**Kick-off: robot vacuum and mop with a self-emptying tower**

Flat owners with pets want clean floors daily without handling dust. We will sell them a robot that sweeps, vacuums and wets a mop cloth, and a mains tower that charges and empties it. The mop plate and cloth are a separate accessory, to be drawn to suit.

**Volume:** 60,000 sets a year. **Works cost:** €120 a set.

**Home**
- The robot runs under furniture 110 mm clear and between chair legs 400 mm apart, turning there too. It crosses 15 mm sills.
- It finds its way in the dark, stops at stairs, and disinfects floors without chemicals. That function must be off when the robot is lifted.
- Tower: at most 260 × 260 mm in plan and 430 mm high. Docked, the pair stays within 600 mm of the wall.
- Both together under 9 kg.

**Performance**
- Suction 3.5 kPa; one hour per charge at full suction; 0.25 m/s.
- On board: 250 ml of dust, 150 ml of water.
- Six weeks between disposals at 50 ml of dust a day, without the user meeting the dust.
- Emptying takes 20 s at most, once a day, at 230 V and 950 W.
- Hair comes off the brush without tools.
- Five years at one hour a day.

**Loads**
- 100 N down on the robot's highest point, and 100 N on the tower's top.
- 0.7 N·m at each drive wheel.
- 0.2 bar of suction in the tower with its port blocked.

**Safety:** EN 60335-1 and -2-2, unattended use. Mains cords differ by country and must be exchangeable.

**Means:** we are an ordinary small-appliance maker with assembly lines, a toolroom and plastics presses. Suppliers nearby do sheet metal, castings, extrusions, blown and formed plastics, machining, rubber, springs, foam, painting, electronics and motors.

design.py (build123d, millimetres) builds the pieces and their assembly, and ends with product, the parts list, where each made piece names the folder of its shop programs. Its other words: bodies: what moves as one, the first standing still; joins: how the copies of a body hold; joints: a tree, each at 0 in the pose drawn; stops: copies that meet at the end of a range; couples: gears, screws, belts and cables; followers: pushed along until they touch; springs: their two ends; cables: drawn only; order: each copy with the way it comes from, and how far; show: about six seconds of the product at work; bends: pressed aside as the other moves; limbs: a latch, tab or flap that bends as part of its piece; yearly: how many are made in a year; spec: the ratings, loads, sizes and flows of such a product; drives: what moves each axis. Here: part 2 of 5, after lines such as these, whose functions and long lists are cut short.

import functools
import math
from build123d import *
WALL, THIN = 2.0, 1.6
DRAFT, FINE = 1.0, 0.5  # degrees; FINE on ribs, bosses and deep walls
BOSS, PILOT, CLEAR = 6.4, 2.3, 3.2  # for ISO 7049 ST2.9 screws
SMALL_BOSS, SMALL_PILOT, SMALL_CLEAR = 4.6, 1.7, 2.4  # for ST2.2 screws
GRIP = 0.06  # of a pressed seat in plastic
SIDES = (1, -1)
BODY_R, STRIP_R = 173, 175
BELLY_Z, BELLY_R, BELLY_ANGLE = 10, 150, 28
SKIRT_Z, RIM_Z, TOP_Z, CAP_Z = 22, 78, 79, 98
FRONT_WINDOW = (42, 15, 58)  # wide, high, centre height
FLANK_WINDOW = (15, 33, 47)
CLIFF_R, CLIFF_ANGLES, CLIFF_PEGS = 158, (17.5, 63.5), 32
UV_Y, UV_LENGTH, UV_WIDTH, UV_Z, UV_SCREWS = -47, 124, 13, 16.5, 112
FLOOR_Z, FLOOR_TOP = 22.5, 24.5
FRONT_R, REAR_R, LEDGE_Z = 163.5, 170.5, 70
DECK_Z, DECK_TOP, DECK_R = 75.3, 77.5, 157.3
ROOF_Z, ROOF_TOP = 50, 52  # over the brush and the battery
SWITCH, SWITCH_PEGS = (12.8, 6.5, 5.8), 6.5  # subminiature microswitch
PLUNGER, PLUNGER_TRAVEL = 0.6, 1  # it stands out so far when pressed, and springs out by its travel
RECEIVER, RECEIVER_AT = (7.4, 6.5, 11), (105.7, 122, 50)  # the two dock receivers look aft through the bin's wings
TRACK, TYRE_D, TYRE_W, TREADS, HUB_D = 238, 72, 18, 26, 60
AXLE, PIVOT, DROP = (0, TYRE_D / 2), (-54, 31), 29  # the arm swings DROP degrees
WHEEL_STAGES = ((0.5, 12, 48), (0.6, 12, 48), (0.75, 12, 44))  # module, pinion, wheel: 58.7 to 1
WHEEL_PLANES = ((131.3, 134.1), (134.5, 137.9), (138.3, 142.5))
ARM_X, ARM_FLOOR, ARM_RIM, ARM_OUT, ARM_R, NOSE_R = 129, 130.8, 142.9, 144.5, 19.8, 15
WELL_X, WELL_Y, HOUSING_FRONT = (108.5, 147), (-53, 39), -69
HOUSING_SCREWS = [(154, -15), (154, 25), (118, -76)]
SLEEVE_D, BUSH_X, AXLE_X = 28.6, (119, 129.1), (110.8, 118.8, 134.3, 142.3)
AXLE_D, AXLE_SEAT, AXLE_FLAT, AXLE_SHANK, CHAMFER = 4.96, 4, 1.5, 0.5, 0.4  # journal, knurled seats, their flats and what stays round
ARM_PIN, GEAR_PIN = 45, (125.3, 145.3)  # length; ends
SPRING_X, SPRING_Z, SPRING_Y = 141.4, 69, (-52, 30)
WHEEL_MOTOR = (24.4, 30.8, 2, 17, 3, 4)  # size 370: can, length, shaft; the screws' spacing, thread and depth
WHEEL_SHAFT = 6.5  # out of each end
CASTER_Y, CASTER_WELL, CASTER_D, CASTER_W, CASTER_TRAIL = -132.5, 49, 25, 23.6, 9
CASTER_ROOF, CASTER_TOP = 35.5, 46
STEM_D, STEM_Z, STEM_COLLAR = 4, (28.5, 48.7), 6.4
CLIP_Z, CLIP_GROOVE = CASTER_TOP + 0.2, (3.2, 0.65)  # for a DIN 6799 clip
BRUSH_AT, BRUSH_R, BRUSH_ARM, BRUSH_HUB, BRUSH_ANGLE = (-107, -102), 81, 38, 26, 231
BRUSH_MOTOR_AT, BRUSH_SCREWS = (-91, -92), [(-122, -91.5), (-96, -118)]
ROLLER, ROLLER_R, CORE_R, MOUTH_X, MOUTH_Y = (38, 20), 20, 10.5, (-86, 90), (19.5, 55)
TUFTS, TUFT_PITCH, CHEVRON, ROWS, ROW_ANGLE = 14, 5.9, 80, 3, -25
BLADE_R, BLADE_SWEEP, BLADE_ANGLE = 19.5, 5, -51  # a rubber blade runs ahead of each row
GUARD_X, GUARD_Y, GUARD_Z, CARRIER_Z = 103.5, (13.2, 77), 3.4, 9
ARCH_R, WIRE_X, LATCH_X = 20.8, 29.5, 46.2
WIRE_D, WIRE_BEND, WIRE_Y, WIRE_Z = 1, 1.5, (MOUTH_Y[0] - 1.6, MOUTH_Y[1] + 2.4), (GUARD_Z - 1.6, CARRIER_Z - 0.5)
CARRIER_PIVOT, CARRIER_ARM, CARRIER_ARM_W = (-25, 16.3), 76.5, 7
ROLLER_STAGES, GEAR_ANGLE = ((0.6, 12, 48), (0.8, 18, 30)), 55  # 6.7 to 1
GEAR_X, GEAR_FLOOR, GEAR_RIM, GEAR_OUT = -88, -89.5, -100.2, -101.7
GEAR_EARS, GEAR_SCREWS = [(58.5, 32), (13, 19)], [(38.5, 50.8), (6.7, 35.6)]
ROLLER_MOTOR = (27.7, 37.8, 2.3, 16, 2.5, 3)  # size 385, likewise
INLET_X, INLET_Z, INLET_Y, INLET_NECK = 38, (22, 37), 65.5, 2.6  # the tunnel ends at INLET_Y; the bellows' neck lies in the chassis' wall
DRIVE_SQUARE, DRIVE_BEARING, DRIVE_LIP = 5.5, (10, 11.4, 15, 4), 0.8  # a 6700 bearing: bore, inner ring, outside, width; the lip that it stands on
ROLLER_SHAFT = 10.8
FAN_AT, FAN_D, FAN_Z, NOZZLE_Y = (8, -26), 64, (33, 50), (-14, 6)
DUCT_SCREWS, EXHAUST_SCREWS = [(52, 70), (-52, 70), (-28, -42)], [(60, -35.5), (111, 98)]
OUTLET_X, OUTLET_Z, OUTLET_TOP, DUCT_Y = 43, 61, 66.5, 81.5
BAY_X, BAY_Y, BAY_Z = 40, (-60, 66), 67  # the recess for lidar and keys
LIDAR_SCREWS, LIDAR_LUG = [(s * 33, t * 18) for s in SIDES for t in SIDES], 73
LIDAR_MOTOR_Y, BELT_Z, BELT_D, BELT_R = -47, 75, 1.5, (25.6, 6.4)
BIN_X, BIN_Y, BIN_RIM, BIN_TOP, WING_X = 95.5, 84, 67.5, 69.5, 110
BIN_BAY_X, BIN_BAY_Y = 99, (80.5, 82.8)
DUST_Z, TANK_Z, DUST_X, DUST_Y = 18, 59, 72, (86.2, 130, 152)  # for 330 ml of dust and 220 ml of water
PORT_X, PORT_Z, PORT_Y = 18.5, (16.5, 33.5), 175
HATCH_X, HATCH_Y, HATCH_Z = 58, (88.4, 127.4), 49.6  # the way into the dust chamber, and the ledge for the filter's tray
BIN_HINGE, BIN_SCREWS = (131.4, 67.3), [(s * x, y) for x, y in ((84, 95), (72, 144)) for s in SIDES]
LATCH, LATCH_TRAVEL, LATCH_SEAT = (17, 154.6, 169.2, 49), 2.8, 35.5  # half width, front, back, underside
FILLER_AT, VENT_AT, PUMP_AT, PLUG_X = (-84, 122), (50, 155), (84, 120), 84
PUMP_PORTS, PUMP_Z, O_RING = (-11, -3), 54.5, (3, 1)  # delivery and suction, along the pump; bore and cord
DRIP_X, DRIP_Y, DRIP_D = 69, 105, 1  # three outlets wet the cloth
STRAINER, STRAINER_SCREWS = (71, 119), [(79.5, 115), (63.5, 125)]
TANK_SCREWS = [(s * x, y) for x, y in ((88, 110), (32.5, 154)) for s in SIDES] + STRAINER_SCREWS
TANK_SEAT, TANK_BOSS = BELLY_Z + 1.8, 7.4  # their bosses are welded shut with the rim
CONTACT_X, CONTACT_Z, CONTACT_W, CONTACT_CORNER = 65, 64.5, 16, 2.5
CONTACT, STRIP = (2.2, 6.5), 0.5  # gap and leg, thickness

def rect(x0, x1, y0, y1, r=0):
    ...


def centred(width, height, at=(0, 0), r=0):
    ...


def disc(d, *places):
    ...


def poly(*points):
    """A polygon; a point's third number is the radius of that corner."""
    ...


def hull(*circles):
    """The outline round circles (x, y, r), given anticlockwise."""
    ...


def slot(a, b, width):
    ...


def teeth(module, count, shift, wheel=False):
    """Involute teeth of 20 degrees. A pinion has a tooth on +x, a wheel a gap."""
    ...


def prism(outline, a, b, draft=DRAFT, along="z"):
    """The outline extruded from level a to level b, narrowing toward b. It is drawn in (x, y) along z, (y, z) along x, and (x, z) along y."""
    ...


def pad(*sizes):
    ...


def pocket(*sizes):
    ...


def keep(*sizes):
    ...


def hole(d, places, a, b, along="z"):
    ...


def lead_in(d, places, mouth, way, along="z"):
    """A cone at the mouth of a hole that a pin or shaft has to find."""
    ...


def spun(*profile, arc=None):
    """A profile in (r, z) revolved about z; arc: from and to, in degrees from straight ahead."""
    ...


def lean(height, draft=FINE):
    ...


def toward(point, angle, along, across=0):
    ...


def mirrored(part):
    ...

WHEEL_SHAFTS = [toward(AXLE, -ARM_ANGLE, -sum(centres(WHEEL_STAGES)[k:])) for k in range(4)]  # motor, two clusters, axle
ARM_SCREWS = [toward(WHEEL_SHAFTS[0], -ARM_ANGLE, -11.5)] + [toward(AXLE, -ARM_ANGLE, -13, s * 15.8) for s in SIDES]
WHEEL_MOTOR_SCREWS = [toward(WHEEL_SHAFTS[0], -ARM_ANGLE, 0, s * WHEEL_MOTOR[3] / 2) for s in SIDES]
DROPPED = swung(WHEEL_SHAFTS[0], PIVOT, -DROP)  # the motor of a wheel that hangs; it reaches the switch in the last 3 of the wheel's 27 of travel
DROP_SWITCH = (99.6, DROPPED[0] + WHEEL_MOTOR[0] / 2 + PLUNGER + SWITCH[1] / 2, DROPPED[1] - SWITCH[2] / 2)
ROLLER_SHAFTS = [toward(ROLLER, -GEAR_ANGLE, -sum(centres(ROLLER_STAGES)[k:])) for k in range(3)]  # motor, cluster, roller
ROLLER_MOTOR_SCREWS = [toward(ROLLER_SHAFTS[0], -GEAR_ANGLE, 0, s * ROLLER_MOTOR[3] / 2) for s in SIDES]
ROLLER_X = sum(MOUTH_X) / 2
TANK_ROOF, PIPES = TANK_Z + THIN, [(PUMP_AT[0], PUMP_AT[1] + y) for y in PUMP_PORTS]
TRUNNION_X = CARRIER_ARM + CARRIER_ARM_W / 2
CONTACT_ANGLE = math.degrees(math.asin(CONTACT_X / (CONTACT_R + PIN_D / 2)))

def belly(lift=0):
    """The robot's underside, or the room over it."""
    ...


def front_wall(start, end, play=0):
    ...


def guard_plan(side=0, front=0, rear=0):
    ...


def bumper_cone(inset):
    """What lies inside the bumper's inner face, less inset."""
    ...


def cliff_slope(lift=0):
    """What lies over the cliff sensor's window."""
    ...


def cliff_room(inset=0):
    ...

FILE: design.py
def make_cliff_baffle():
    """Opaque: one cell for the lamp and one for the receiver, which sees only the floor."""
    with BuildPart() as baffle:
        top = FLOOR_Z - 1
        add(cliff_room(0.05) & cliff_slope(1.3))
        add(cliff_room(0.05) & cliff_slope() & prism(rect(-0.85, 0.85, -180, -140), top, BELLY_Z, FINE))
        pocket(rect(-20, 20, -180, -140), top, FLOOR_Z, 0)
        for s in SIDES:
            pocket(rect(s * 0.6, s * 10.3, -CLIFF_R - 2.7, -CLIFF_R + 2.7), top, BELLY_Z)
    return baffle.part


def sensor_module(width, bottom, lens):
    """A bought sensor that slides into a notch of the wall behind the bumper, as if straight ahead."""
    with BuildPart() as module:
        pad(rect(-width / 2 - 2.5, width / 2 + 2.5, -FRONT_R - 1.6, -FRONT_R + 7, 1), bottom, LEDGE_Z - 0.1, 0)
        add(front_wall(-20, 20, 0.1), mode=Mode.SUBTRACT)
        pad(rect(-width / 2, width / 2, -FRONT_R - 1.6, -FRONT_R + 7), bottom, LEDGE_Z - 0.1, 0)
        hole(6, lens, -FRONT_R - 2, -FRONT_R - 0.8, "y")
    return module.part


def make_front_sensor():
    return sensor_module(33.8, 49, [(x, FRONT_WINDOW[2]) for x in (-11, 0, 11)])


def make_wall_sensor():
    return sensor_module(12, 33, [(0, FLANK_WINDOW[2] + s * 7) for s in SIDES])


def make_dock_receiver():
    """Standing on z = 0, with its back on y = 0; a slit gives it the bearing of the tower's beacons."""
    with BuildPart() as receiver:
        wide, deep, high = RECEIVER
        pad(rect(-wide / 2, wide / 2, 0, deep), 0, high, 0)
        pocket(centred(2, high - 3, (0, high / 2)), deep, 2, 0, "y")
    return receiver.part


def make_microswitch():
    """Lying on z = 0, with its plunger at +y."""
    with BuildPart() as switch:
        pad(centred(*SWITCH[:2]), 0, SWITCH[2], 0)
        pocket(centred(1.7, 3.1, (0, SWITCH[2] / 2)), SWITCH[1] / 2, 0, 0, "y")
        for x in (-5, 0, 5):
            pad(centred(1.2, 0.5, (x, SWITCH[2] / 2)), -SWITCH[1] / 2, -SWITCH[1] / 2 - 2.5, 0, "y")
        hole(2, [(s * SWITCH_PEGS / 2, -1.75) for s in SIDES], 0, SWITCH[2])
    return switch.part


def make_switch_plunger():
    with BuildPart() as plunger:
        pad(centred(1.6, 3, (0, SWITCH[2] / 2)), 0.2, SWITCH[1] / 2 + PLUNGER, 0, "y")
    return plunger.part


def make_uv_frame():
    with BuildPart() as frame:
        pad(centred(UV_LENGTH, UV_WIDTH, r=1), BELLY_Z, UV_Z - 2.6, 0)
        pad(centred(UV_LENGTH + 4, UV_WIDTH + 4, r=2), BELLY_Z + WALL, BELLY_Z + WALL + 1.2, 0)
        pocket(centred(UV_LENGTH - 2.6, UV_WIDTH - 2.6), BELLY_Z + 1, UV_Z, 0)
        pocket(centred(UV_LENGTH - 5, UV_WIDTH - 5), BELLY_Z, UV_Z, 0)
    return frame.part


def make_uv_glass():
    with BuildPart() as glass:
        pad(centred(UV_LENGTH - 4, UV_WIDTH - 3.4), 0, 1, 0)
    return glass.part


# Wheel modules, drawn for the left side


def arm_outline(inset=0):
    return hull((*WHEEL_SHAFTS[0], NOSE_R - inset), (*AXLE, ARM_R - inset))


def housing_plan(grow):
    return rect(WELL_X[0] - grow, WELL_X[1] + grow, HOUSING_FRONT - grow, WELL_Y[1] + grow, 3 + grow)


def sleeve_notch(top, play=0):
    """The way of the motor's sleeve through the housing's inner wall; its rear end stops the arm as the wheel drops."""
    up, down = (*WHEEL_SHAFTS[0], SLEEVE_D / 2 + 0.5), (*DROPPED, SLEEVE_D / 2)
    front, rear = up[0] - up[2] + play, down[0] + down[2] - play
    return hull(up, down), poly((front - lean(top - up[1]), top), (front, up[1]), (rear, down[1]), (rear + lean(top - down[1]), top))


def make_left_wheel_housing():
    with BuildPart() as housing:
        top = LEDGE_Z - 0.2
        pad(housing_plan(2.4), FLOOR_TOP, top, FINE)
        for x, y in HOUSING_SCREWS:
            pad(slot((x, y), (min(x, WELL_X[1] + 1), max(y, HOUSING_FRONT - 1)), 8), FLOOR_TOP, FLOOR_TOP + WALL, 0)
        hole(CLEAR, HOUSING_SCREWS, FLOOR_TOP, top)
        pocket(housing_plan(lean(top - FLOOR_TOP)), top, FLOOR_TOP, FINE)
        pocket(Sketch() + sleeve_notch(top) - disc(8, PIVOT), WELL_X[0] - 3, WELL_X[0] + 0.5, 0, "x")
        hole(4 - GRIP, [PIVOT], WELL_X[0] - 3, WELL_X[1] + 3, "x")
        lead_in(4, [PIVOT], WELL_X[1] + 2.4, -1, "x")
        pocket(rect(135, WELL_X[1] + 0.5, HOUSING_FRONT - 4, HOUSING_FRONT + 2), FLOOR_TOP, FLOOR_TOP + 5, 3)  # for the cliff sensor's lead
        # hook for the spring
        for rear, high in ((WELL_Y[1] + 1.5, top), (WELL_Y[1] - 1, SPRING_Z + 3)):
            pad(rect(SPRING_X - 1.4, SPRING_X + 1.4, SPRING_Y[1] - lean(SPRING_Z - FLOOR_TOP), rear), FLOOR_TOP, high, FINE)
        pocket(slot((SPRING_Y[1] + 3, SPRING_Z), (SPRING_Y[1] + 3, SPRING_Z + 6), 2), SPRING_X - 2, SPRING_X + 2, 0, "x")
        # rib and pegs for the wheel-drop switch
        x, y, z = DROP_SWITCH
        pad(rect(x - 5.4, WELL_X[0] - 1, y + 0.2, y + 3.3), FLOOR_TOP, z, FINE)
        pad(disc(1.9, *[(x + s * SWITCH_PEGS / 2, y + 1.75) for s in SIDES]), z, z + 3, 0)
    return housing.part


def make_right_wheel_housing():
    return mirrored(make_left_wheel_housing())


def make_left_arm_case():
    with BuildPart() as case:
        motor = WHEEL_SHAFTS[0]
        pad(arm_outline(), ARM_RIM, ARM_X, DRAFT, "x")
        pad(disc(8.8, PIVOT), ARM_RIM, WELL_X[0] + 0.3, DRAFT, "x")
        pad(slot(PIVOT, motor, 3.4), ARM_RIM, WELL_X[0] + 1.2, DRAFT, "x")
        pad(disc(SLEEVE_D + 2 * lean(ARM_X - WELL_X[0]), motor), ARM_X + 0.3, WELL_X[0] - 2.3, FINE, "x")
        pad(hull((SPRING_Y[0] - 3, SPRING_Z, 3), (motor[0] - 2.7, motor[1] + 10, 5.2)), ARM_RIM, 2 * SPRING_X - ARM_RIM, 0, "x")  # horn
        hole(2, [(SPRING_Y[0] - 3, SPRING_Z)], ARM_X, ARM_RIM, "x")
        pocket(arm_outline(1.8), ARM_RIM, ARM_FLOOR, DRAFT, "x")
        pocket(disc(WHEEL_MOTOR[0] + 0.6, motor), WELL_X[0] - 3, ARM_X, FINE, "x")
        # seats for motor, pins and bushes
        pad(disc(13, AXLE), ARM_X, BUSH_X[0], DRAFT, "x")
        pad(disc(13, AXLE), ARM_FLOOR, BUSH_X[1] + 5, DRAFT, "x")
        pad(disc(SMALL_BOSS + 0.3, *ARM_SCREWS), ARM_FLOOR, ARM_RIM, DRAFT, "x")
        for mouth, way in ((BUSH_X[0], 1), (BUSH_X[1] + 5, -1)):
            hole(9 - GRIP, [AXLE], mouth, mouth + 5 * way, "x")
            pocket(disc(10.2, AXLE), mouth, mouth + 2.5 * way, 15, "x")
        pocket(disc(7.6, AXLE), BUSH_X[0], ARM_FLOOR, DRAFT, "x")
        hole(6.55, [motor], ARM_X, ARM_FLOOR, "x")
        hole(CLEAR, WHEEL_MOTOR_SCREWS, ARM_X, ARM_FLOOR, "x")
        pad(disc(4.6, *WHEEL_SHAFTS[1:3]), ARM_X, GEAR_PIN[0] - 1, DRAFT, "x")
        hole(2 - GRIP / 3, WHEEL_SHAFTS[1:3], GEAR_PIN[0], ARM_FLOOR, "x")  # the pins are pressed home, and stand square for the cover
        lead_in(2, WHEEL_SHAFTS[1:3], ARM_FLOOR, -1, "x")
        pocket(disc(SMALL_PILOT + 0.05, *ARM_SCREWS), ARM_RIM, ARM_RIM - 5.5, FINE, "x")
        for end in (WELL_X[0], ARM_RIM):
            pocket(disc(4.76, PIVOT), end, ARM_X - 3, DRAFT, "x")
        hole(4.2, [PIVOT], WELL_X[0], ARM_RIM, "x")
    return case.part


def make_right_arm_case():
    return mirrored(make_left_arm_case())


def make_left_arm_cover():
    with BuildPart() as cover:
        pad(arm_outline() + hull((*PIVOT, 4.4), (*WHEEL_SHAFTS[0], 8)), ARM_RIM, ARM_OUT, 0, "x")
        pad(disc(7.4, PIVOT), ARM_OUT, WELL_X[1] - 0.2, DRAFT, "x")
        hole(4.2, [PIVOT], ARM_RIM, WELL_X[1], "x")
        pad(disc(5, *WHEEL_SHAFTS[1:3]), ARM_OUT, GEAR_PIN[1] + 1, 0, "x")
        hole(2.1, WHEEL_SHAFTS[1:3], ARM_RIM, GEAR_PIN[1] + 0.1, "x")
        lead_in(2.1, WHEEL_SHAFTS[1:3], ARM_RIM, 1, "x")
        spigot = arm_outline(1.85) - arm_outline(3.4) - disc(2 * ARM_R - 2.6, AXLE) - disc(SMALL_BOSS + 0.5, *ARM_SCREWS)
        pad(spigot & rect(-80, AXLE[0] - 20, 0, 80), ARM_RIM, ARM_RIM - 1.5, 8, "x")  # centres it in the case
        hole(SMALL_CLEAR, ARM_SCREWS, ARM_RIM, ARM_OUT, "x")
    return cover.part


def make_right_arm_cover():
    return mirrored(make_left_arm_cover())


def gear(stage, part, a, b):
    """Teeth of a stage's "pinion" or "wheel" between two levels; a pinion under 17 teeth is shifted."""
    module, pinion, wheel = stage
    shift = 0.3 * (pinion < 17)
    pad(teeth(module, wheel, -shift, True) if part == "wheel" else teeth(module, pinion, shift), a, b, 0)


def make_wheel_pinion():
    with BuildPart() as pinion:
        gear(WHEEL_STAGES[0], "pinion", WHEEL_PLANES[0][0] - 0.2, WHEEL_PLANES[0][1] + 1)
        pad(disc(4.2), WHEEL_PLANES[0][1], ARM_X + WHEEL_SHAFT + 1, 0)
        hole(WHEEL_MOTOR[2] - GRIP, [(0, 0)], ARM_X, ARM_X + WHEEL_SHAFT)  # it is pressed on until the shaft bottoms
        lead_in(WHEEL_MOTOR[2], [(0, 0)], WHEEL_PLANES[0][0] - 0.2, 1)
    return pinion.part


def wheel_cluster(k):
    with BuildPart() as cluster:
        gear(WHEEL_STAGES[k], "wheel", *WHEEL_PLANES[k])
        gear(WHEEL_STAGES[k + 1], "pinion", WHEEL_PLANES[k][1], WHEEL_PLANES[k + 1][1] + 0.2)
        for end in (ARM_FLOOR + 0.2, ARM_RIM - 0.2):
            pad(disc(4.6), WHEEL_PLANES[k][1], end)
        hole(2.15, [(0, 0)], ARM_X, ARM_RIM)
    return cluster.part


def make_first_cluster():
    return wheel_cluster(0)


def make_second_cluster():
    return wheel_cluster(1)


def axle_seat():
    return disc(AXLE_SEAT - GRIP) & rect(-3, AXLE_FLAT, -3, 3)


def make_axle_gear():
    with BuildPart() as wheel:
        a, b = WHEEL_PLANES[2]
        gear(WHEEL_STAGES[2], "wheel", a, b)
        pocket(disc(26), a, a + 1, 0)
        pocket(disc(26) - disc(8.5), b, b - 1, 0)
        pad(disc(8.5), AXLE_X[2], b, 0)
        pocket(axle_seat(), ARM_X, ARM_RIM, 0)
        pocket(disc(AXLE_SEAT + 0.8), AXLE_X[2], AXLE_X[2] + 1, 15)
    return wheel.part


def make_wheel_axle():
    """Both ends are knurled, and have a flat."""
    with BuildPart() as axle:
        a, b, c, d = (x - AXLE_X[0] for x in AXLE_X)
        for diameter, start, end, edge in ((AXLE_SEAT, a, d, CHAMFER), (AXLE_D, b, c, CHAMFER / 2)):
            add(pin(diameter, start, end, edge))
        for start, end in ((a, b - AXLE_SHANK), (c + AXLE_SHANK, d)):
            pocket(rect(AXLE_FLAT, 3, -3, 3), start, end, 0)
    return axle.part


def tyre_keys(play=0):
    return [Rot(0, 0, 60 * k) * centred(3 + play, 2.2 + play, (HUB_D / 2 - 0.4, 0)) for k in range(6)]


def make_wheel_hub():
    with BuildPart() as hub:
        a, b = (TRACK - TYRE_W) / 2, (TRACK + TYRE_W) / 2 - 0.5
        pad(disc(HUB_D + 3), a - 0.8, a + 0.8, 0)
        pad(disc(HUB_D) + tyre_keys(), a + 0.8, b)
        pocket(disc(HUB_D - 4), b, a + 1.2)
        pad(disc(8.6), a, AXLE_X[1])
        add([Rot(0, 0, 60 * k) * prism(rect(3, HUB_D / 2 - 1, -0.65, 0.65), a + 1, AXLE_X[1] - 1, FINE) for k in range(6)])
        pocket(axle_seat(), AXLE_X[0], b, 0)
        pocket(disc(AXLE_SEAT + 0.8), AXLE_X[1], AXLE_X[1] - 1, 15)
    return hub.part


def make_tyre():
    with BuildPart() as tyre:
        a, b = (TRACK - TYRE_W) / 2 + 0.8, (TRACK + TYRE_W) / 2
        grooves = lambda turn: [Rot(0, 0, 360 * (k + turn) / TREADS) * centred(5, 2.8, (TYRE_D / 2, 0)) for k in range(TREADS)]
        pad(disc(TYRE_D) - grooves(0.25), (a + b) / 2, a, 0)
        pad(disc(TYRE_D) - grooves(0.75), (a + b) / 2, b, 0)
        pocket(disc(HUB_D - 1.4) + tyre_keys(0.1), a, b)  # stretched onto the hub
    return tyre.part


def can_motor(sizes, boss, high):
    """A brushed motor's can; its front lies on z = 0."""
    d, length, shaft, screws, thread, depth = sizes
    with BuildPart() as can:
        add(spun((0, 0), (d / 2, 0, 0.9), (d / 2, -length, 0.4), (0, -length)))
        pad(disc(boss), 0, high, 0)
        for s in SIDES:
            pad(centred(0.5, 2, (s * d / 3, 0)), -length, -length - 3.5, 0)  # terminals
        hole(shaft + 0.05, [(0, 0)], -length, 2)
        hole(thread, [(0, s * screws / 2) for s in SIDES], 0, -depth)
    return can.part


def pin(d, a, b, edge=None):
    with BuildPart() as rod:
        pad(disc(d), a, b, 0)
        chamfer(rod.edges().filter_by(GeomType.CIRCLE), edge or d / 10)
    return rod.part


def ring(outer, inner, a, b):
    with BuildPart() as tube:
        pad(disc(outer) - disc(inner), a, b, 0)
    return tube.part


def make_wheel_motor():
    return can_motor(WHEEL_MOTOR, 6.45, 1.4)


def make_wheel_motor_shaft():
    return pin(WHEEL_MOTOR[2], -WHEEL_MOTOR[1] - WHEEL_SHAFT, WHEEL_SHAFT)


def make_encoder_magnet():
    return ring(11, WHEEL_MOTOR[2] + 0.05, -WHEEL_MOTOR[1] - 6, -WHEEL_MOTOR[1] - 3.5)


# Caster, drawn about its swivel with the roller at +y


def make_caster_cup():
    with BuildPart() as cup:
        r, axle = CASTER_WELL / 2 - 1.5, CASTER_D / 2
        dome = lambda t: spun((0, 6 + t), (r - 8, 6 + t, 10 - t), (r - 0.3 - t, 13 + t / 2, 8 - t), (r - t, 27.8), (0, 27.8))
        add(dome(0) - dome(THIN))
        add(prism(rect(-CASTER_W / 2 - 2.2, CASTER_W / 2 + 2.2, -6.4, r + 2), 5, 27.8, FINE) & dome(0))
        add(prism(rect(-17.5, 17.5, CASTER_TRAIL - 3, CASTER_TRAIL + 3), 5, axle + 3.5, FINE) & dome(0))
        pocket(rect(-CASTER_W / 2 - 0.5, CASTER_W / 2 + 0.5, -4.6, r + 4), 5, 26, FINE)
        pocket(disc(2.5, (CASTER_TRAIL, axle)) + poly(*[(CASTER_TRAIL + s * x, z) for s in SIDES for x, z in ((1, axle), (1.6, 4))[::s]]), -16.1, 16.1, 0, "x")  # the axle snaps in
        add([prism(rect(x - 0.5, x + 0.5, -r, -7), 5, 12, 0) & (dome(0) - dome(0.4)) for x in (-9, -3, 3, 9)], mode=Mode.SUBTRACT)
        pad(disc(8.5), 27.8, CASTER_ROOF - 1, FINE)
        hole(STEM_D - GRIP, [(0, 0)], STEM_Z[0] - 0.3, CASTER_ROOF)
    return cup.part


def make_caster_roller():
    with BuildPart() as roller:
        r, w = CASTER_D / 2, CASTER_W / 2
        with BuildSketch(Plane.XZ):
            with BuildLine():
                ThreePointArc((r - 3, -w), (r, 0), (r - 3, w))
                Polyline((r - 3, w), (1.47, w), (1.37, 1.4), (1.37, -1.4), (1.47, -w), (r - 3, -w))
            make_face()
        revolve(axis=Axis.Z)
        for s in SIDES:
            pocket(disc(2 * r - 9) - disc(6.4), s * w, s * 1.2, FINE)
    return roller.part


def stem_profile():
    (low, high), r, collar = STEM_Z, STEM_D / 2, STEM_COLLAR / 2
    return [(0, low), (r - CHAMFER, low), (r, low + CHAMFER), (r, CASTER_ROOF - 1), (collar, CASTER_ROOF - 1), (collar, CASTER_ROOF), (r, CASTER_ROOF), (r, high - CHAMFER), (r - CHAMFER, high), (0, high)]


def make_caster_stem():
    """Its lower end is knurled."""
    with BuildPart() as stem:
        add(spun(*stem_profile()))
        pocket(disc(STEM_COLLAR) - disc(CLIP_GROOVE[0]), CLIP_Z, CLIP_Z + CLIP_GROOVE[1], 0)
    return stem.part


def make_e_clip():
    with BuildPart() as clip:
        pad(disc(7) - disc(3.2) - poly((0, 1.35), (2, 1.35), (4, 2.2), (4, -2.2), (2, -1.35), (0, -1.35)), 0, 0.6, 0)
    return clip.part

# Side brush, drawn about its axis


def make_side_bristles():
    """One bundle, along +x. Free, its tip hangs 4 lower; it is drawn as the floor bends it."""
    with BuildPart() as tuft:
        pad(poly((BRUSH_ARM - 8, 8.1), (BRUSH_ARM + 4, 6.9), (BRUSH_ARM + 22, 1.7, 30), (BRUSH_R, 1.3), (BRUSH_R, 0), (BRUSH_ARM + 21, 0, 30), (BRUSH_ARM + 3.6, 5.1), (BRUSH_ARM - 8, 6.3)), -6, 6, 0, "y")
        keep(poly((BRUSH_ARM - 9, 1.4), (BRUSH_ARM + 2, 1.4), (BRUSH_R + 1, 5), (BRUSH_R + 1, -5), (BRUSH_ARM + 2, -1.4), (BRUSH_ARM - 9, -1.4)), 0, 10, 0)
    return tuft.part


def make_side_brush():
    with BuildPart() as brush:
        add(spun((0, 7), (BRUSH_HUB / 2 - 4, 7, 5), (BRUSH_HUB / 2, 10.5, 2), (BRUSH_HUB / 2 - 0.1, 13.6), (0, 13.6)))
        arm = prism(poly((8, 12), (BRUSH_ARM - 12, 9.7), (BRUSH_ARM, 8.4), (BRUSH_ARM, 4.4), (BRUSH_ARM - 12, 5.7), (8, 8)), -2.5, 2.5, 0, "y")
        add([Rot(0, 0, 120 * k) * (arm - make_side_bristles()) for k in range(3)])
        pocket(disc(BRUSH_HUB - 5) - disc(11), 13.6, 10.5)
        pocket(centred(5.05, 5.05), 13.6, 10.5, 0)  # square socket
        hole(6.4, [(0, 0)], 6, 9)
        hole(CLEAR, [(0, 0)], 6, 11)  # the web round it snaps over the shaft's head
    return brush.part


def make_side_gearmotor():
    with BuildPart() as unit:
        motor, lugs = [(x - BRUSH_AT[0], y - BRUSH_AT[1]) for x, y in [BRUSH_MOTOR_AT]][0], [(x - BRUSH_AT[0], y - BRUSH_AT[1]) for x, y in BRUSH_SCREWS]
        pad(hull((0, 0, 12.5), (*motor, 13)), FLOOR_TOP, 35, 0)
        pad(disc(22), FLOOR_TOP, 14.6, 0)
        pad(disc(24.4, motor), 35, 54, 0)
        pad(disc(7, motor), 54, 55.5, 0)
        for lug in lugs:
            pad(slot((0, 0), lug, 7.5), FLOOR_TOP, FLOOR_TOP + WALL, 0)
        hole(CLEAR, lugs, FLOOR_TOP, 35)
        hole(8.06, [(0, 0)], 14, 30)
    return unit.part


def make_side_shaft():
    with BuildPart() as shaft:
        pad(disc(8), 13.6, 29.9, 0)
        pad(centred(5, 5), 13.6, 10.5, 0)
        add(spun((0, 10.6), (1.55, 10.6), (1.55, 9), (2.2, 9), (2.2, 8.3), (1.4, 7.3), (0, 7.3)))  # neck and head, which hold the brush
    return shaft.part


# Roller and carrier


def arch(r, bottom=CARRIER_Z):
    """The roller's chamber, seen along x."""
    y, z = ROLLER
    return hull((y, z, r), (y, -30, r + lean(50, 1.5))) & rect(0, 80, bottom, 60)


def inlet_frame(grow=0):
    return rect(-INLET_X - grow, INLET_X + grow, INLET_Z[0] - grow, INLET_Z[1] + grow, 3 + grow)


def tunnel(reach=INLET_Y + 1):
    mouth = inlet_frame()
    return prism(mouth, INLET_Y, ROLLER[0], FINE, "y") + prism(mouth, INLET_Y, reach, 0, "y")


def make_brush_carrier():
    with BuildPart() as carrier:
        y, z = ROLLER
        pad(arch(ARCH_R + 1.8), GEAR_X - 1, GUARD_X, 0, "x")
        for ear in GEAR_EARS:  # bosses for the gear case
            add(prism(hull((*ear, 2.6), (ear[0], -10, 3.2)) & rect(0, 80, CARRIER_Z + 5, 60), GEAR_X, GEAR_X + 7, 0, "x"))
        keep(rect(GEAR_X - lean(12), GUARD_X - 0.5, 0, 90), CARRIER_Z, 60, FINE)
        pocket(rect(0, 90, 0, 60), GEAR_X - 2, GEAR_X, 0, "x")
        outer = inlet_frame(1.8)
        add(prism(outer, y + 8, INLET_Y, 0, "y") & prism(rect(-INLET_X - 1.8, INLET_X + 1.8, 0, 90), INLET_Z[0] + 3, 60, FINE))
        add(prism(outer, y + 8, INLET_Y, 0, "y") & prism(rect(-INLET_X - 1.8, INLET_X + 1.8, 0, 90), INLET_Z[0] + 3, 0, FINE))
        # webs under what stands out from the drafted walls
        for x0, x1, side, top in ((-INLET_X - 1.9, INLET_X + 1.9, 1, INLET_Z[0] + 3), *((GEAR_X, GEAR_X + 7, s, 15) for s in SIDES), *((s * CARRIER_ARM - CARRIER_ARM_W / 2, s * CARRIER_ARM + CARRIER_ARM_W / 2, -1, 14.5) for s in SIDES)):
            pad(poly((y + side * (ARCH_R + 1), CARRIER_Z), (y + side * (ARCH_R + 2.2), CARRIER_Z), (y + side * (ARCH_R + 2.4), top), (y + side * (ARCH_R + 1), top)), x0, x1, 0, "x")
        for s in SIDES:
            pad(rect(s * (LATCH_X - 2), s * (LATCH_X - 0.1), y + ARCH_R + 0.6, 75), CARRIER_Z, INLET_Z[0], FINE)  # for the guard's latches
            pad(centred(14, 1.8, (s * 55, y - ARCH_R - 1.9)), CARRIER_Z, CARRIER_Z + THIN, 0)  # and for its hooks
            arm = prism(slot(CARRIER_PIVOT, (y - ARCH_R - 2, CARRIER_PIVOT[1]), 4.5), s * (CARRIER_ARM - 5), s * (CARRIER_ARM + 5), 0, "x")
            add(arm & prism(centred(CARRIER_ARM_W, 90, (s * CARRIER_ARM, 0)), CARRIER_PIVOT[1] - 2.25, ROLLER[1]))
            pad(disc(4.5, CARRIER_PIVOT), s * CARRIER_ARM, s * (TRUNNION_X + 4), 0, "x")
        add(prism(arch(ARCH_R, 0), MOUTH_X[0] - 1, GUARD_X, 0, "x") & prism(rect(MOUTH_X[0] - 0.3, MOUTH_X[1] + 0.3, 0, 90), CARRIER_Z - 1, 60, FINE), mode=Mode.SUBTRACT)
        add(prism(arch(ARCH_R, 0), MOUTH_X[1], GUARD_X, 0, "x") & prism(rect(MOUTH_X[1] + 2.2, GUARD_X - 2.4, 0, 90), CARRIER_Z - 1, 60, FINE), mode=Mode.SUBTRACT)
        pad(rect(MOUTH_X[1] + 1.5, GUARD_X - 2, y - 9.8, y + 9.8), z + ARCH_R + 0.5, CARRIER_Z, FINE)
        pocket(rect(MOUTH_X[1] + 2.2, GUARD_X - 3.3, y - 8.3, y + 8.3), CARRIER_Z - 1, z + 8, FINE)  # slot for the bearing block
        pocket(rect(MOUTH_X[1] + 2.5, GUARD_X - 3.6, y - 6, y + 6), z + 7, z + ARCH_R - 1, FINE)
        pocket(hull((y, z, 6), (y, 0, 6.4)), GEAR_X - 1, MOUTH_X[0] + 1, 0, "x")
        pocket(hull((y, z, 4), (y, 0, 4.4)), MOUTH_X[1] - 1, MOUTH_X[1] + 3, 0, "x")
        add(tunnel(), mode=Mode.SUBTRACT)
        hole(SMALL_PILOT, GEAR_EARS, GEAR_X, GEAR_X + 6, "x")
    return carrier.part


def make_brush_guard():
    with BuildPart() as guard:
        front, rear = GUARD_Y
        pad(poly((front, CARRIER_Z), (front, CARRIER_Z - 1.2), (MOUTH_Y[0] - 2.5, GUARD_Z), (59, GUARD_Z), (rear, CARRIER_Z - 1.8), (rear, CARRIER_Z)), -GUARD_X, GUARD_X, 0, "x")
        for x0, x1 in ((-GUARD_X + 1.2, MOUTH_X[0] - 1.6), (MOUTH_X[1] + 1.6, GUARD_X - 1.4)):  # cored ends
            pocket(rect(x0, x1, MOUTH_Y[0] - 1, 58), CARRIER_Z, GUARD_Z + 1.4)
        pocket(poly((61, CARRIER_Z + 1), (61.3, GUARD_Z + 2.2), (rear - 6, CARRIER_Z - 1.4), (rear - 6, CARRIER_Z + 1)), -GUARD_X + 1.4, GUARD_X - 1.4, 0, "x")
        keep(guard_plan(front=1, rear=0.05), CARRIER_Z, 0)
        pocket(rect(*MOUTH_X, *MOUTH_Y), CARRIER_Z, GUARD_Z - 1)
        pocket(rect(*MOUTH_X, MOUTH_Y[1] + 1.4, 58.6), CARRIER_Z, GUARD_Z + THIN)
        pad(centred(THIN, 12, (MOUTH_X[1] + 6, ROLLER[0])), GUARD_Z + 1, ROLLER[1] - 8)  # under the bearing block
        pad(centred(1.2, 12.1, (MOUTH_X[0] - 0.9, ROLLER[0])), CARRIER_Z, CARRIER_Z + 2.8, 0)  # locates the guard in the carrier's slot
        for s in SIDES:
            x = s * LATCH_X
            barb = [(x + s * out, INLET_Z[0] + up) for out, up in ((1.3, 3), (0.3, 3), (-0.8, 0.9), (-0.8, 0.6), (0, 0))]  # its ramp lets go to a firm pull
            latch = poly((x - s * 0.8, 6), (x + s * 1.8, 6), *barb, (x - s * 0.8, INLET_Z[0] - 1))
            add(prism(latch, 63, 75, 0, "y") & prism(centred(10, 9.8, (x, 69.2)), 6, INLET_Z[0] + 3))
            pocket(rect(s * 32, x + s * lean(INLET_Z[0] - 2, DRAFT), 63, 75.2), 2, INLET_Z[0])
            pad(poly((front, CARRIER_Z), (front + 1.7, CARRIER_Z), (front + 1.7, CARRIER_Z + 2.1), (front + 0.9, CARRIER_Z + 3.4), (front + 0.15, CARRIER_Z + 3.4)), s * 50, s * 60, 0, "x")
            pocket(centred(11.2, 1.5, (s * 55, front + 1.75)), 4, CARRIER_Z + THIN)
            wire = [(ROLLER_X + s * WIRE_X, y) for y in WIRE_Y]
            pad(disc(3, wire[1]), GUARD_Z + 1, CARRIER_Z, 0)
            hole(WIRE_D + 0.05, wire, 0, CARRIER_Z)
        # the seams of the rear strip, and the outlines of its four catches
        lines = [centred(0.6, 25, (x + s * 0.6, MOUTH_Y[1] + 11)) for s, x in zip((-1, 1), MOUTH_X)] + [centred(6, 5.6, (x, 64.8)) - centred(4.6, 4.2, (x, 64.8)) for x in (-75, -19, 18, 79)]
        skin = prism(poly((MOUTH_Y[1], 0), (MOUTH_Y[1], GUARD_Z + 0.3), (59, GUARD_Z + 0.3), (rear, CARRIER_Z - 1.5), (rear, 0)), -GUARD_X, GUARD_X, 0, "x")
        add(prism(Sketch() + lines, 0, CARRIER_Z, 0) & skin, mode=Mode.SUBTRACT)
    return guard.part


def make_guard_wire():
    with BuildPart() as wire:
        (a, b), (low, high) = WIRE_Y, WIRE_Z
        with BuildLine(Plane.YZ) as path:
            FilletPolyline((a, high), (a, low), (b, low), (b, high), radius=WIRE_BEND)
        with BuildSketch(Plane(path.line @ 0, z_dir=path.line % 0)):
            Circle(WIRE_D / 2)
        sweep()
    return wire.part


def make_guard_lip():
    with BuildPart() as lip:
        pad(centred(MOUTH_X[1] - MOUTH_X[0] - 2, 6.5, r=0.5), 0, 1, 0)
    return lip.part


CORE_HALF = (MOUTH_X[1] - MOUTH_X[0]) / 2 - 3


def core_skin():
    return prism(disc(2 * CORE_R), 0, CORE_HALF, FINE) + prism(disc(2 * CORE_R), 0, -CORE_HALF, FINE)


def core_windows(reach=CORE_R + 1):
    return prism(Sketch() + [centred(2.4, 5, (y, s * z)) for y, z in ((-1.5, 57), (3, 11)) for s in SIDES], reach, CORE_R - 1.6, 0, "x")


def make_roller_blade():
    """Along z, standing on the core toward +x; it is notched for the guard's wires."""
    with BuildPart() as blade:
        length, foot = TUFTS * TUFT_PITCH, CORE_R + 1
        line = (BLADE_SWEEP / 2, -length), (-BLADE_SWEEP / 2, 0), (BLADE_SWEEP / 2, length)
        strip = lambda t: poly(*[(y + s * t / 2, z) for s in SIDES for y, z in line[::s]])
        pad(strip(2.4), foot, CORE_R - 2, DRAFT, "x")
        pad(strip(1.6), foot, BLADE_R, 2, "x")
        pocket(Sketch() + [centred(20, 3, (0, s * WIRE_X)) for s in SIDES], BLADE_R, BLADE_R - 3, 2, "x")
        add(core_skin(), mode=Mode.SUBTRACT)
    return blade.part


def make_roller_core():
    """Along z; its bore has a flat for the drive plug."""
    with BuildPart() as core:
        add(core_skin())
        for s in SIDES:
            pocket(disc(16) & rect(-9, 7, -9, 9), s * CORE_HALF, s * 1, FINE)
        add(core_windows(), mode=Mode.SUBTRACT)
    return core.part


def make_bristle_row():
    with BuildPart() as row:
        length = TUFTS * TUFT_PITCH
        rail = Solid.extrude_linear_with_rotation(rect(CORE_R - 1.5, CORE_R + 1.6, -2, 2).faces()[0], (0, 0, 0), (0, 0, length), CHEVRON)
        tuft = Rot(0, 90, 0) * spun((0, CORE_R + 1), (1.2, CORE_R + 1), (1.8, math.sqrt(ROLLER_R**2 - 1.8**2)), (0, ROLLER_R))
        add(rail)
        add([Pos(0, 0, (k + 0.5) * TUFT_PITCH) * Rot(0, 0, CHEVRON * (k + 0.5) / TUFTS) * tuft for k in range(TUFTS)])
        add(core_skin(), mode=Mode.SUBTRACT)
        mirror(about=Plane.XY)
    return row.part


def roller_plug():
    """Closes the core's end at z = 0."""
    pad(disc(24), 0, 1.8, 0)
    pad(disc(15.9) & rect(-9, 6.95, -9, 9), 0, -8, FINE)
    pocket(disc(11.5), -8, 0, FINE)


def make_drive_plug():
    with BuildPart() as plug:
        roller_plug()
        pad(disc(9.5), 1.8, 4.2, 0)
        pad(centred(DRIVE_SQUARE - 0.1, DRIVE_SQUARE - 0.1), 4.2, 11, 6)  # tapered, so that the roller tilts out
        pocket(disc(2.6), 0, 8, FINE)
    return plug.part


def make_idle_plug():
    with BuildPart() as plug:
        roller_plug()
        pad(disc(6.5), 0, -6, FINE)
        pad(disc(6.5), 1.8, 6, FINE)
        hole(3 - GRIP, [(0, 0)], -4.5, 7)
        lead_in(3, [(0, 0)], 6, -1)
    return plug.part


def make_bearing_block():
    with BuildPart() as block:
        pad(centred(16, 16, r=2), 5.5, 12.9, FINE)
        pocket(centred(13, 13, r=1) - disc(10.2), 12.9, 7.3, FINE)
        hole(7 - GRIP, [(0, 0)], 5.5, 9.5)  # seat for a 683 bearing
        hole(5.6, [(0, 0)], 5.5, 13)
    return block.part


def gear_outline(inset=0):
    motor, cluster, output = ROLLER_SHAFTS
    return hull((*motor, 14 - inset), (*cluster, 17.2 - inset)) + hull((*cluster, 17.2 - inset), (*output, 14.9 - inset))


def make_roller_gear_case():
    with BuildPart() as case:
        motor, cluster, output = ROLLER_SHAFTS
        pad(gear_outline(), GEAR_X, GEAR_RIM, DRAFT, "x")
        for ear in GEAR_EARS:
            pad(slot(ear, output, 6), GEAR_FLOOR, GEAR_X, 0, "x")
        for boss in GEAR_SCREWS:
            pad(slot(boss, cluster, SMALL_BOSS + 0.4), GEAR_X, GEAR_RIM, DRAFT, "x")
        pocket(gear_outline(1.4), GEAR_RIM, GEAR_FLOOR, DRAFT, "x")
        hole(10.1, [motor], GEAR_X, GEAR_FLOOR, "x")
        bearing, seat = GEAR_X - DRIVE_LIP, GEAR_FLOOR - 3
        pad(disc(DRIVE_BEARING[2] + 3, output), GEAR_FLOOR, bearing - DRIVE_BEARING[3], DRAFT, "x")
        hole(DRIVE_BEARING[2] - GRIP, [output], bearing, GEAR_RIM, "x")
        hole(DRIVE_BEARING[2] - 1.6, [output], GEAR_X, bearing, "x")
        pad(disc(5, cluster), GEAR_FLOOR, seat, DRAFT, "x")
        hole(2 - GRIP, [cluster], GEAR_X, seat, "x")  # the pin is pressed in flush, and the cover bears its other end
        lead_in(2, [cluster], seat, 1, "x")
        hole(2.7, ROLLER_MOTOR_SCREWS, GEAR_X, GEAR_FLOOR, "x")
        hole(SMALL_CLEAR, GEAR_EARS, GEAR_X, GEAR_FLOOR, "x")
        hole(SMALL_PILOT, GEAR_SCREWS, GEAR_RIM, GEAR_RIM + 6.5, "x")
    return case.part


def make_roller_gear_cover():
    with BuildPart() as cover:
        pad(gear_outline() + [slot(boss, ROLLER_SHAFTS[1], SMALL_BOSS + 0.4) for boss in GEAR_SCREWS], GEAR_RIM, GEAR_OUT, 0, "x")
        pad(disc(5, ROLLER_SHAFTS[1]), GEAR_OUT, GEAR_OUT - 1.4, 0, "x")
        hole(2.1, ROLLER_SHAFTS[1:2], GEAR_RIM, GEAR_OUT - 0.4, "x")
        hole(4.25, ROLLER_SHAFTS[2:], GEAR_RIM, GEAR_OUT, "x")
        for d, shaft in ((2.1, ROLLER_SHAFTS[1]), (4.25, ROLLER_SHAFTS[2])):
            lead_in(d, [shaft], GEAR_RIM, -1, "x")
        hole(SMALL_CLEAR, GEAR_SCREWS, GEAR_RIM, GEAR_OUT, "x")
    return cover.part


def make_roller_pinion():
    """The roller's gears count z outward from the case's inner face."""
    with BuildPart() as pinion:
        gear(ROLLER_STAGES[0], "pinion", 5.5, 11.8)
        hole(ROLLER_MOTOR[2] - GRIP, [(0, 0)], 0, ROLLER_SHAFT)  # it is pressed on until the shaft bottoms
        lead_in(ROLLER_MOTOR[2], [(0, 0)], 5.5, 1)
    return pinion.part


def make_roller_cluster():
    with BuildPart() as cluster:
        gear(ROLLER_STAGES[0], "wheel", 8, 11.5)
        gear(ROLLER_STAGES[1], "pinion", 2, 8)
        pocket(disc(9.6), 2, 8, 0)
        pad(disc(4.6), 4.7, 12, 0)
        hole(2.15, [(0, 0)], 0, 13)
    return cluster.part


def make_roller_gear():
    with BuildPart() as wheel:
        gear(ROLLER_STAGES[1], "wheel", 1.9, 7.4)
        shoulder = DRIVE_LIP + DRIVE_BEARING[3]
        pocket(disc(DRIVE_BEARING[2] + 3.8), 1.9, shoulder + 0.6, 0)  # the bearing lies under the teeth
        pad(disc(DRIVE_BEARING[1]), shoulder, shoulder + 0.6, 0)
        pad(disc(DRIVE_BEARING[0] + GRIP), DRIVE_LIP, shoulder, 0)
        pad(disc(DRIVE_BEARING[0] + GRIP), DRIVE_LIP, 0, 15)
        pad(disc(6), 7.4, 12, 0)
        pad(disc(4), 12, 13.7, 0)
        pocket(centred(DRIVE_SQUARE + 0.1, DRIVE_SQUARE + 0.1), 0, 6.2, 0)
        hole(2, [(0, 0)], 6, 10.5)
    return wheel.part


def make_roller_motor():
    return can_motor(ROLLER_MOTOR, 10, 2)


def make_roller_motor_shaft():
    return pin(ROLLER_MOTOR[2], -ROLLER_MOTOR[1], ROLLER_SHAFT)


def inlet_tube(*rings):
    """Through rings (y, so much larger than the inlet)."""
    return Solid.make_loft([(Plane.XZ.offset(-y) * inlet_frame(grow)).wire() for y, grow in rings], ruled=True)


def bellows_bore(reach=INLET_Y - 4):
    return inlet_tube((reach, 1.6), (INLET_Y + 0.4, 1.6), (INLET_Y + 4.8, 4.6), (INLET_Y + 10, 0), (BIN_Y + 1, 0))


def make_inlet_bellows():
    """Its cuff is stretched over the carrier's tunnel, its neck lies in the chassis' wall, and the bin presses its bead."""
    with BuildPart() as bellows:
        front, rear = BIN_BAY_Y[0] - 0.4, BIN_BAY_Y[1] + 0.1
        add(inlet_tube((INLET_Y - 4, 2.7), (INLET_Y + 0.4, 2.7), (INLET_Y + 4.8, 5.6), (INLET_Y + 10, 1), (front - 1.2, 1)))
        for grow, a, b in ((5, front - 1.2, front), (INLET_NECK, front, rear), (5, rear, BIN_Y - 0.2), (2.4, BIN_Y - 0.2, BIN_Y + 0.7)):
            pad(inlet_frame(grow), a, b, 0, "y")
        add(bellows_bore(), mode=Mode.SUBTRACT)
    return bellows.part


# Fan and ducts


def make_fan():
    with BuildPart() as fan:
        nozzle = lambda t: rect(0, 46 + t, NOZZLE_Y[0] - FAN_AT[1] + t, NOZZLE_Y[1] - FAN_AT[1] - t - 0.1)
        pad(disc(FAN_D) + nozzle(0), *FAN_Z, 0)
        pad(disc(34), FLOOR_TOP + 2, FAN_Z[0], 0)
        pocket(disc(FAN_D - 3) + nozzle(1.5), FAN_Z[0] + 1.5, FAN_Z[1] - 1.5, 0)
        hole(26, [(0, 0)], FAN_Z[1] - 2, FAN_Z[1])
        hole(4.06, [(0, 0)], FLOOR_TOP + 3, FAN_Z[0] + 2)
    return fan.part


def impeller(d, eye, a, b):
    pad(disc(d), a, a + 1, 0)
    pad(disc(d) - disc(eye), b - 1, b, 0)
    add([Rot(0, 0, 40 * k) * prism(slot((eye / 2 + 1, 0), toward((0, 0), 45, d / 2 - 1), 1), a + 1, b - 1, 0) for k in range(9)])


def make_fan_impeller():
    with BuildPart() as rotor:
        impeller(50, 24, FAN_Z[0] + 2.3, FAN_Z[1] - 2.3)
        pad(disc(4), FLOOR_TOP + 3.1, FAN_Z[0] + 5, 0)
    return rotor.part


def make_fan_mount():
    with BuildPart() as mount:
        add(spun((10, 0), (19.5, 0), (19.4, 6), (17, 6), (17, 2), (10, 2)))
    return mount.part


def make_fan_gasket():
    return ring(44, 28, 0, 3)


def duct_plan(inset=0):
    x = OUTLET_X + 3 - inset
    return hull((*FAN_AT, 24 - inset), (x - 5, 60, 5), (5 - x, 60, 5)) + rect(-x, x, 60, DUCT_Y - inset)


def make_duct_floor():
    with BuildPart() as floor:
        pad(duct_plan() + [slot(lug, (lug[0] / 2, lug[1] + 8 * (lug[1] < 0)), 8) for lug in DUCT_SCREWS], ROOF_TOP, ROOF_TOP + THIN, 0)
        pad(rect(-OUTLET_X + 0.2, OUTLET_X - 0.2, DUCT_Y - THIN, DUCT_Y), ROOF_TOP + THIN, OUTLET_Z, FINE)
        pad(duct_plan(THIN + 0.1) - duct_plan(THIN + 1.1), ROOF_TOP + THIN, ROOF_TOP + THIN + 1.2, 0)  # locates the hood
        hole(28, [FAN_AT], ROOF_TOP, OUTLET_Z)
        hole(CLEAR, DUCT_SCREWS, ROOF_TOP, OUTLET_Z)
    return floor.part


def make_duct_hood():
    with BuildPart() as hood:
        low, high, step = BAY_Z - WALL - 0.4, BIN_TOP + 1.5, BAY_Y[1] + 3
        room = lambda t: prism(duct_plan(t), ROOF_TOP + THIN, high - t, FINE) & prism(poly((-60, 0), (-60, low - t), (step + t / 2, low - t), (step + 5 + t / 2, high - t), (90, high - t), (90, 0)), -60, 60, 0, "x")
        add(room(0) - room(THIN))
        pocket(rect(-OUTLET_X, OUTLET_X, DUCT_Y - 3, DUCT_Y + 1), ROOF_TOP, BIN_RIM, FINE)
    return hood.part


def make_duct_gasket():
    with BuildPart() as gasket:
        pad(centred(2 * OUTLET_X + 8, BIN_RIM - OUTLET_Z + 8.5, r=1) - centred(2 * OUTLET_X - 1, BIN_RIM - OUTLET_Z - 0.5, r=1), 0, 4.5, 0)
    return gasket.part


def make_exhaust_duct():
    """Open below: it stands on the chassis, from the fan over the brush well to the left vents."""
    with BuildPart() as duct:
        plan = poly((46, -30), (80, -30, 15), (103, 20, 20), (103, 43), (190, 43), (190, 125), (134, 103), (124, 92), (102, 92), (102, 77), (78, 72, 15), (46, 14, 20))
        pad(plan, FLOOR_TOP, LEDGE_Z + 1, FINE)
        pocket(Sketch(offset(plan, -1.8, kind=Kind.INTERSECTION, mode=Mode.PRIVATE).faces()), FLOOR_TOP, LEDGE_Z - 0.8, FINE)
        for x, y in EXHAUST_SCREWS:
            pad(slot((x, y), (x, y - math.copysign(3, y)), 7), FLOOR_TOP, FLOOR_TOP + WALL, 0)
        hole(CLEAR, EXHAUST_SCREWS, FLOOR_TOP, FLOOR_TOP + WALL)
        add(bumper_cone(0.4), mode=Mode.INTERSECT)
        pocket(rect(0, GUARD_X + 2.7, GUARD_Y[0] - 3.4, BIN_BAY_Y[1] + 0.2), FLOOR_TOP, ROOF_TOP + 0.1, FINE)
        pocket(rect(44, 49, NOZZLE_Y[0] - 0.4, NOZZLE_Y[1] + 0.4), FLOOR_TOP, FAN_Z[1] + 0.1, FINE)
    return duct.part


# Lidar, a bought unit


def make_lidar_base():
    with BuildPart() as base:
        pad(disc(66), BAY_Z, LIDAR_LUG, 0)
        pad(hull((0, 0, 24), (0, LIDAR_MOTOR_Y, 12)), BAY_Z, BAY_Z + 2, 0)
        pad(disc(22, (0, LIDAR_MOTOR_Y)), BAY_Z, LIDAR_LUG, 0)
        for x, y in LIDAR_SCREWS:
            pad(slot((x, y), (0.82 * x, 0.82 * y), 5.4), LIDAR_LUG, LIDAR_LUG + THIN, 0)
        hole(SMALL_CLEAR, LIDAR_SCREWS, LIDAR_LUG, DECK_TOP)
        hole(20.06, [(0, 0)], BAY_Z + 1, LIDAR_LUG)
        hole(2.05, [(0, LIDAR_MOTOR_Y)], BAY_Z + 1, LIDAR_LUG)
    return base.part


def pulley(r):
    pad(disc(2 * r + 0.6), LIDAR_LUG + 0.3, BELT_Z + 1.7, 0)
    add(Pos(0, 0, BELT_Z) * Solid.make_torus(r, BELT_D / 2 + 0.03), mode=Mode.SUBTRACT)


def make_lidar_head():
    with BuildPart() as head:
        pulley(BELT_R[0])
        pad(disc(20), BAY_Z + 1.1, BELT_Z, 0)
        pad(disc(40), BELT_Z, DECK_TOP, 0)
        add(spun((0, DECK_TOP - 0.4), (33, DECK_TOP - 0.4), (33, CAP_Z - 4, 2), (0, CAP_Z - 4)))
        hole(8, [(s * 11, 84) for s in SIDES], 25, 34, "y")  # laser and camera
    return head.part


def make_lidar_pulley():
    with BuildPart() as wheel:
        pulley(BELT_R[1])
        pad(disc(2), BAY_Z + 1.1, BELT_Z, 0)
    return wheel.part


def make_lidar_belt():
    with BuildPart() as belt:
        path = (Pos(0, 0, BELT_Z) * hull((0, 0, BELT_R[0]), (0, LIDAR_MOTOR_Y, BELT_R[1]))).wire()
        add([Solid.sweep(Plane(edge @ 0, z_dir=edge % 0) * disc(BELT_D).face(), edge) for edge in path.edges()])
    return belt.part


# Bin and tank


def bin_plan(inset=0):
    return disc(2 * (BODY_R - inset)) & rect(-BIN_X + inset, BIN_X - inset, BIN_Y + inset, 200)


def bin_belly(lift):
    """The belly, with a flat block under the emptying port."""
    block = poly((-46.5 + lift, 130), (46.5 - lift, 130), (35 - lift, 180), (-35 + lift, 180))
    return belly(lift) + prism(block, FLOOR_TOP + 3, BELLY_Z + lift)


def dust_plan(grow=0):
    front, bend, rear = DUST_Y
    return poly(*[(s * x, y) for s in SIDES for x, y in ((DUST_X + grow, front - grow), (DUST_X + grow, bend + grow / 2), (34 + grow / 3, rear + grow))[::s]])


def bin_port(reach=PORT_Y + 1):
    mouth = prism(rect(-PORT_X, PORT_X, *PORT_Z, 2), reach, DUST_Y[2] + 6, 0, "y")
    return mouth + prism(rect(-PORT_X + 2, PORT_X - 2, DUST_Z + 0.1, PORT_Z[1] - 2.5, 2), DUST_Y[2] + 7, DUST_Y[2] - 2, 0, "y")


def bin_inlet(reach=BIN_Y - 1):
    return prism(inlet_frame(), reach, DUST_Y[0] + 1.5, 0, "y")


def bin_outlet(reach=BIN_Y):
    mouth, face = rect(-OUTLET_X, OUTLET_X, OUTLET_Z, OUTLET_TOP), BIN_Y + 0.6
    return prism(mouth, face, HATCH_Y[0] + 0.5, DRAFT, "y") + prism(mouth, face, reach, 0, "y")


def make_bin_body():
    with BuildPart() as body:
        pad(bin_plan(), FLOOR_TOP, BIN_RIM, FINE)
        pad(bin_plan(), FLOOR_TOP, BELLY_Z, FINE)
        outside = body.part
        # the tank, open below, and the dry room over it
        pocket(bin_plan(THIN + 0.1), BELLY_Z, TANK_Z, FINE)
        pocket(bin_plan(2.1), BIN_RIM, TANK_ROOF, FINE)
        # the dust chamber, and pockets for latch and pump
        add(prism(dust_plan(THIN), BIN_RIM, DUST_Z - THIN, FINE) & outside)
        add(prism(rect(-PORT_X - 2.2, PORT_X + 2.2, DUST_Y[2], 180), TANK_ROOF, PORT_Z[0] - THIN, FINE) & outside)
        add(prism(rect(DUST_X, BIN_X, PUMP_AT[1] - 19, PUMP_AT[1] + 17), TANK_ROOF, PUMP_Z - WALL, FINE) & outside)
        webs = [rect(x, math.copysign(BIN_X - 1, x), y - 1.2, y + 1.2) for x, y in TANK_SCREWS[:2]]
        pad(disc(SMALL_BOSS + 0.4, *TANK_SCREWS[:-1]) + webs, TANK_Z, BELLY_Z, FINE)
        pocket(dust_plan(), BIN_RIM, DUST_Z, FINE)
        pocket(rect(-LATCH[0] - 0.5, LATCH[0] + 0.5, LATCH[1] - 0.4, LATCH[2] + 0.4), BIN_RIM, LATCH_SEAT, FINE)
        # two pipes under the pump: one draws from the tank's floor, the other feeds a channel that is welded round the outlets in it
        feed, well = (DUST_X + 5, DRIP_Y), lambda wall: rect(DUST_X + 2 - wall * 0.75, PIPES[0][0] + 1.5 + wall, DRIP_Y - 1.5 - wall, STRAINER_SCREWS[0][1] - 1.5 + wall)
        pad(slot(*PIPES, 7) + well(2), PUMP_Z - WALL, BELLY_Z, FINE)
        pad(slot((-DRIP_X, DRIP_Y), feed, 5.6), DUST_Z - THIN, BELLY_Z, FINE)
        pad(disc(SMALL_BOSS, TANK_SCREWS[-1]), DUST_Z - THIN, BELLY_Z, FINE)
        pad(disc(SMALL_BOSS, TANK_SCREWS[-1]), DUST_Z, TANK_SEAT + 8.5, FINE)
        pocket(rect(DUST_X + 2.4, BIN_X - 2.4, PUMP_AT[1] - 15, PUMP_AT[1] + 15), BIN_RIM, PUMP_Z, FINE)
        hole(TANK_BOSS, TANK_SCREWS, BELLY_Z, TANK_SEAT + THIN)
        hole(SMALL_PILOT, TANK_SCREWS, BELLY_Z, TANK_SEAT + 7)
        pocket(disc(4, *PIPES), BELLY_Z, PUMP_Z, FINE)
        pocket(well(0) - disc(SMALL_BOSS - 0.2, *TANK_SCREWS) - disc(6.4, PIPES[1]), BELLY_Z, PUMP_Z - WALL, FINE)
        pocket(slot((-DRIP_X, DRIP_Y), feed, 2.6), BELLY_Z, DUST_Z - THIN, FINE)
        hole(O_RING[0] + 1.6 * O_RING[1], PIPES, PUMP_Z - 1.3 * O_RING[1], PUMP_Z)
        pocket(centred(2.4, 4, (PIPES[1][0], PIPES[1][1] + 2)), BELLY_Z, BELLY_Z + WALL + 2)
        pad(disc(15, FILLER_AT), TANK_ROOF, BIN_RIM - WALL, FINE)
        pocket(disc(11.6, FILLER_AT), BIN_RIM, TANK_Z, FINE)
        pad(disc(5, VENT_AT), TANK_ROOF, BIN_TOP - 0.2, FINE)  # lets the air out of the tank's far half as it fills
        pocket(disc(2.4, VENT_AT), TANK_Z, BIN_RIM, FINE)
        hole(1, [VENT_AT], BIN_RIM - 1, BIN_TOP)
        pad(disc(SMALL_BOSS, *BIN_SCREWS), TANK_ROOF, BIN_RIM - 1.7, FINE)
        hole(SMALL_PILOT, BIN_SCREWS, TANK_ROOF - 0.4, BIN_RIM)
        add(bin_belly(WALL), mode=Mode.INTERSECT)
        # wings, rails and the port's collar
        wings = spun((BODY_R - 2.3, FLOOR_TOP), (BODY_R, FLOOR_TOP), (BODY_R - lean(BIN_RIM - FLOOR_TOP), BIN_RIM), (BODY_R - 1.85, BIN_RIM), arc=(130, 230))
        for s in SIDES:
            add(wings & prism(rect(s * (BIN_X - 1.2), s * (WING_X + 0.3), 100, 200), 0, CAP_Z, FINE))
            pad(rect(s * (BIN_X - 1), s * (BIN_BAY_X - 0.3), BIN_Y + 1, 138), FLOOR_TOP + 0.1, FLOOR_TOP + 2, 0)
            pad(rect(s * (LATCH[0] - 1.6), s * (LATCH[0] + 0.6), 159, 164), LATCH_SEAT, LATCH[3] - LATCH_TRAVEL, FINE)
            pocket(rect(s * (PLUG_X - 6), s * (PLUG_X + 6), BIN_Y - 1, BIN_Y + 3), BIN_RIM, OUTLET_Z, 0)
            pad(centred(4, 1.4, (s * PLUG_X, BIN_Y + 5.5)), TANK_ROOF, OUTLET_Z + 2, 0)  # behind the connector
            add(Rot(0, 0, 180 + s * CONTACT_ANGLE) * prism(rect(-CONTACT_W / 2 - 0.1, CONTACT_W / 2 + 0.1, -175, -169), BIN_RIM - STRIP - 0.05, CAP_Z, 0), mode=Mode.SUBTRACT)
        pad(rect(-PORT_X - 4.5, PORT_X + 4.5, PORT_Z[0] - 2.2, PORT_Z[1] + 2.2, 3), BODY_R - 2.5, PORT_Y, 0, "y")
        pocket(rect(-LATCH[0] + 2, LATCH[0] - 2, LATCH[2], 180), BIN_RIM, LATCH[3] + 1, FINE)
        pocket(rect(-OUTLET_X - THIN - 0.1, OUTLET_X + THIN + 0.1, BIN_Y - 1, DUST_Y[0] + 1), BIN_RIM, OUTLET_Z - THIN - 0.1, FINE)  # for the filter well's spout
        add([bin_port(), bin_inlet()], mode=Mode.SUBTRACT)
    return body.part

def make_tank_bottom():
    with BuildPart() as bottom:
        add(bin_belly(0) - bin_belly(WALL))
        keep(bin_plan(0.1), 0, FLOOR_TOP + 2, 0)
        # shallow fields, the seam of the port's block, and the strainer's cover, which is one piece with the bottom
        field = poly(*[(s * x, y, r) for s in SIDES for x, y, r in ((54, 117, 4), (54, 132, 4), (45, 132, 4), (45, 127, 0.8))[::s]])
        pocket(centred(170, 9, (0, 91.5), 2) + slot((-DRIP_X, DRIP_Y), (DRIP_X, DRIP_Y), 8) + field + centred(88, 0.7, (0, 138)), BELLY_Z, BELLY_Z + 0.5, 0)
        cover = lambda grow: hull((*STRAINER_SCREWS[0], 3.8 + grow), (*STRAINER_SCREWS[1], 3.8 + grow), (*STRAINER, 6 + grow))
        pocket(cover(0.7) - cover(0) + disc(9, STRAINER), BELLY_Z, BELLY_Z + 0.5, 0)
        hole(DRIP_D, [(k * DRIP_X, DRIP_Y) for k in (-1, 0, 1)], BELLY_Z, BELLY_Z + WALL)
        pad(disc(TANK_BOSS, *TANK_SCREWS), BELLY_Z + WALL, TANK_SEAT + THIN, 0)
        hole(4.8, TANK_SCREWS, BELLY_Z, TANK_SEAT)
        hole(SMALL_CLEAR, TANK_SCREWS, BELLY_Z, TANK_SEAT + THIN)
    return bottom.part


def filler_plan(r, tab):
    return hull((*FILLER_AT, r), (FILLER_AT[0], FILLER_AT[1] + 12, tab))


def hatch_plan(inset=0):
    return rect(inset - HATCH_X, HATCH_X - inset, HATCH_Y[0] + inset, HATCH_Y[1] - inset)
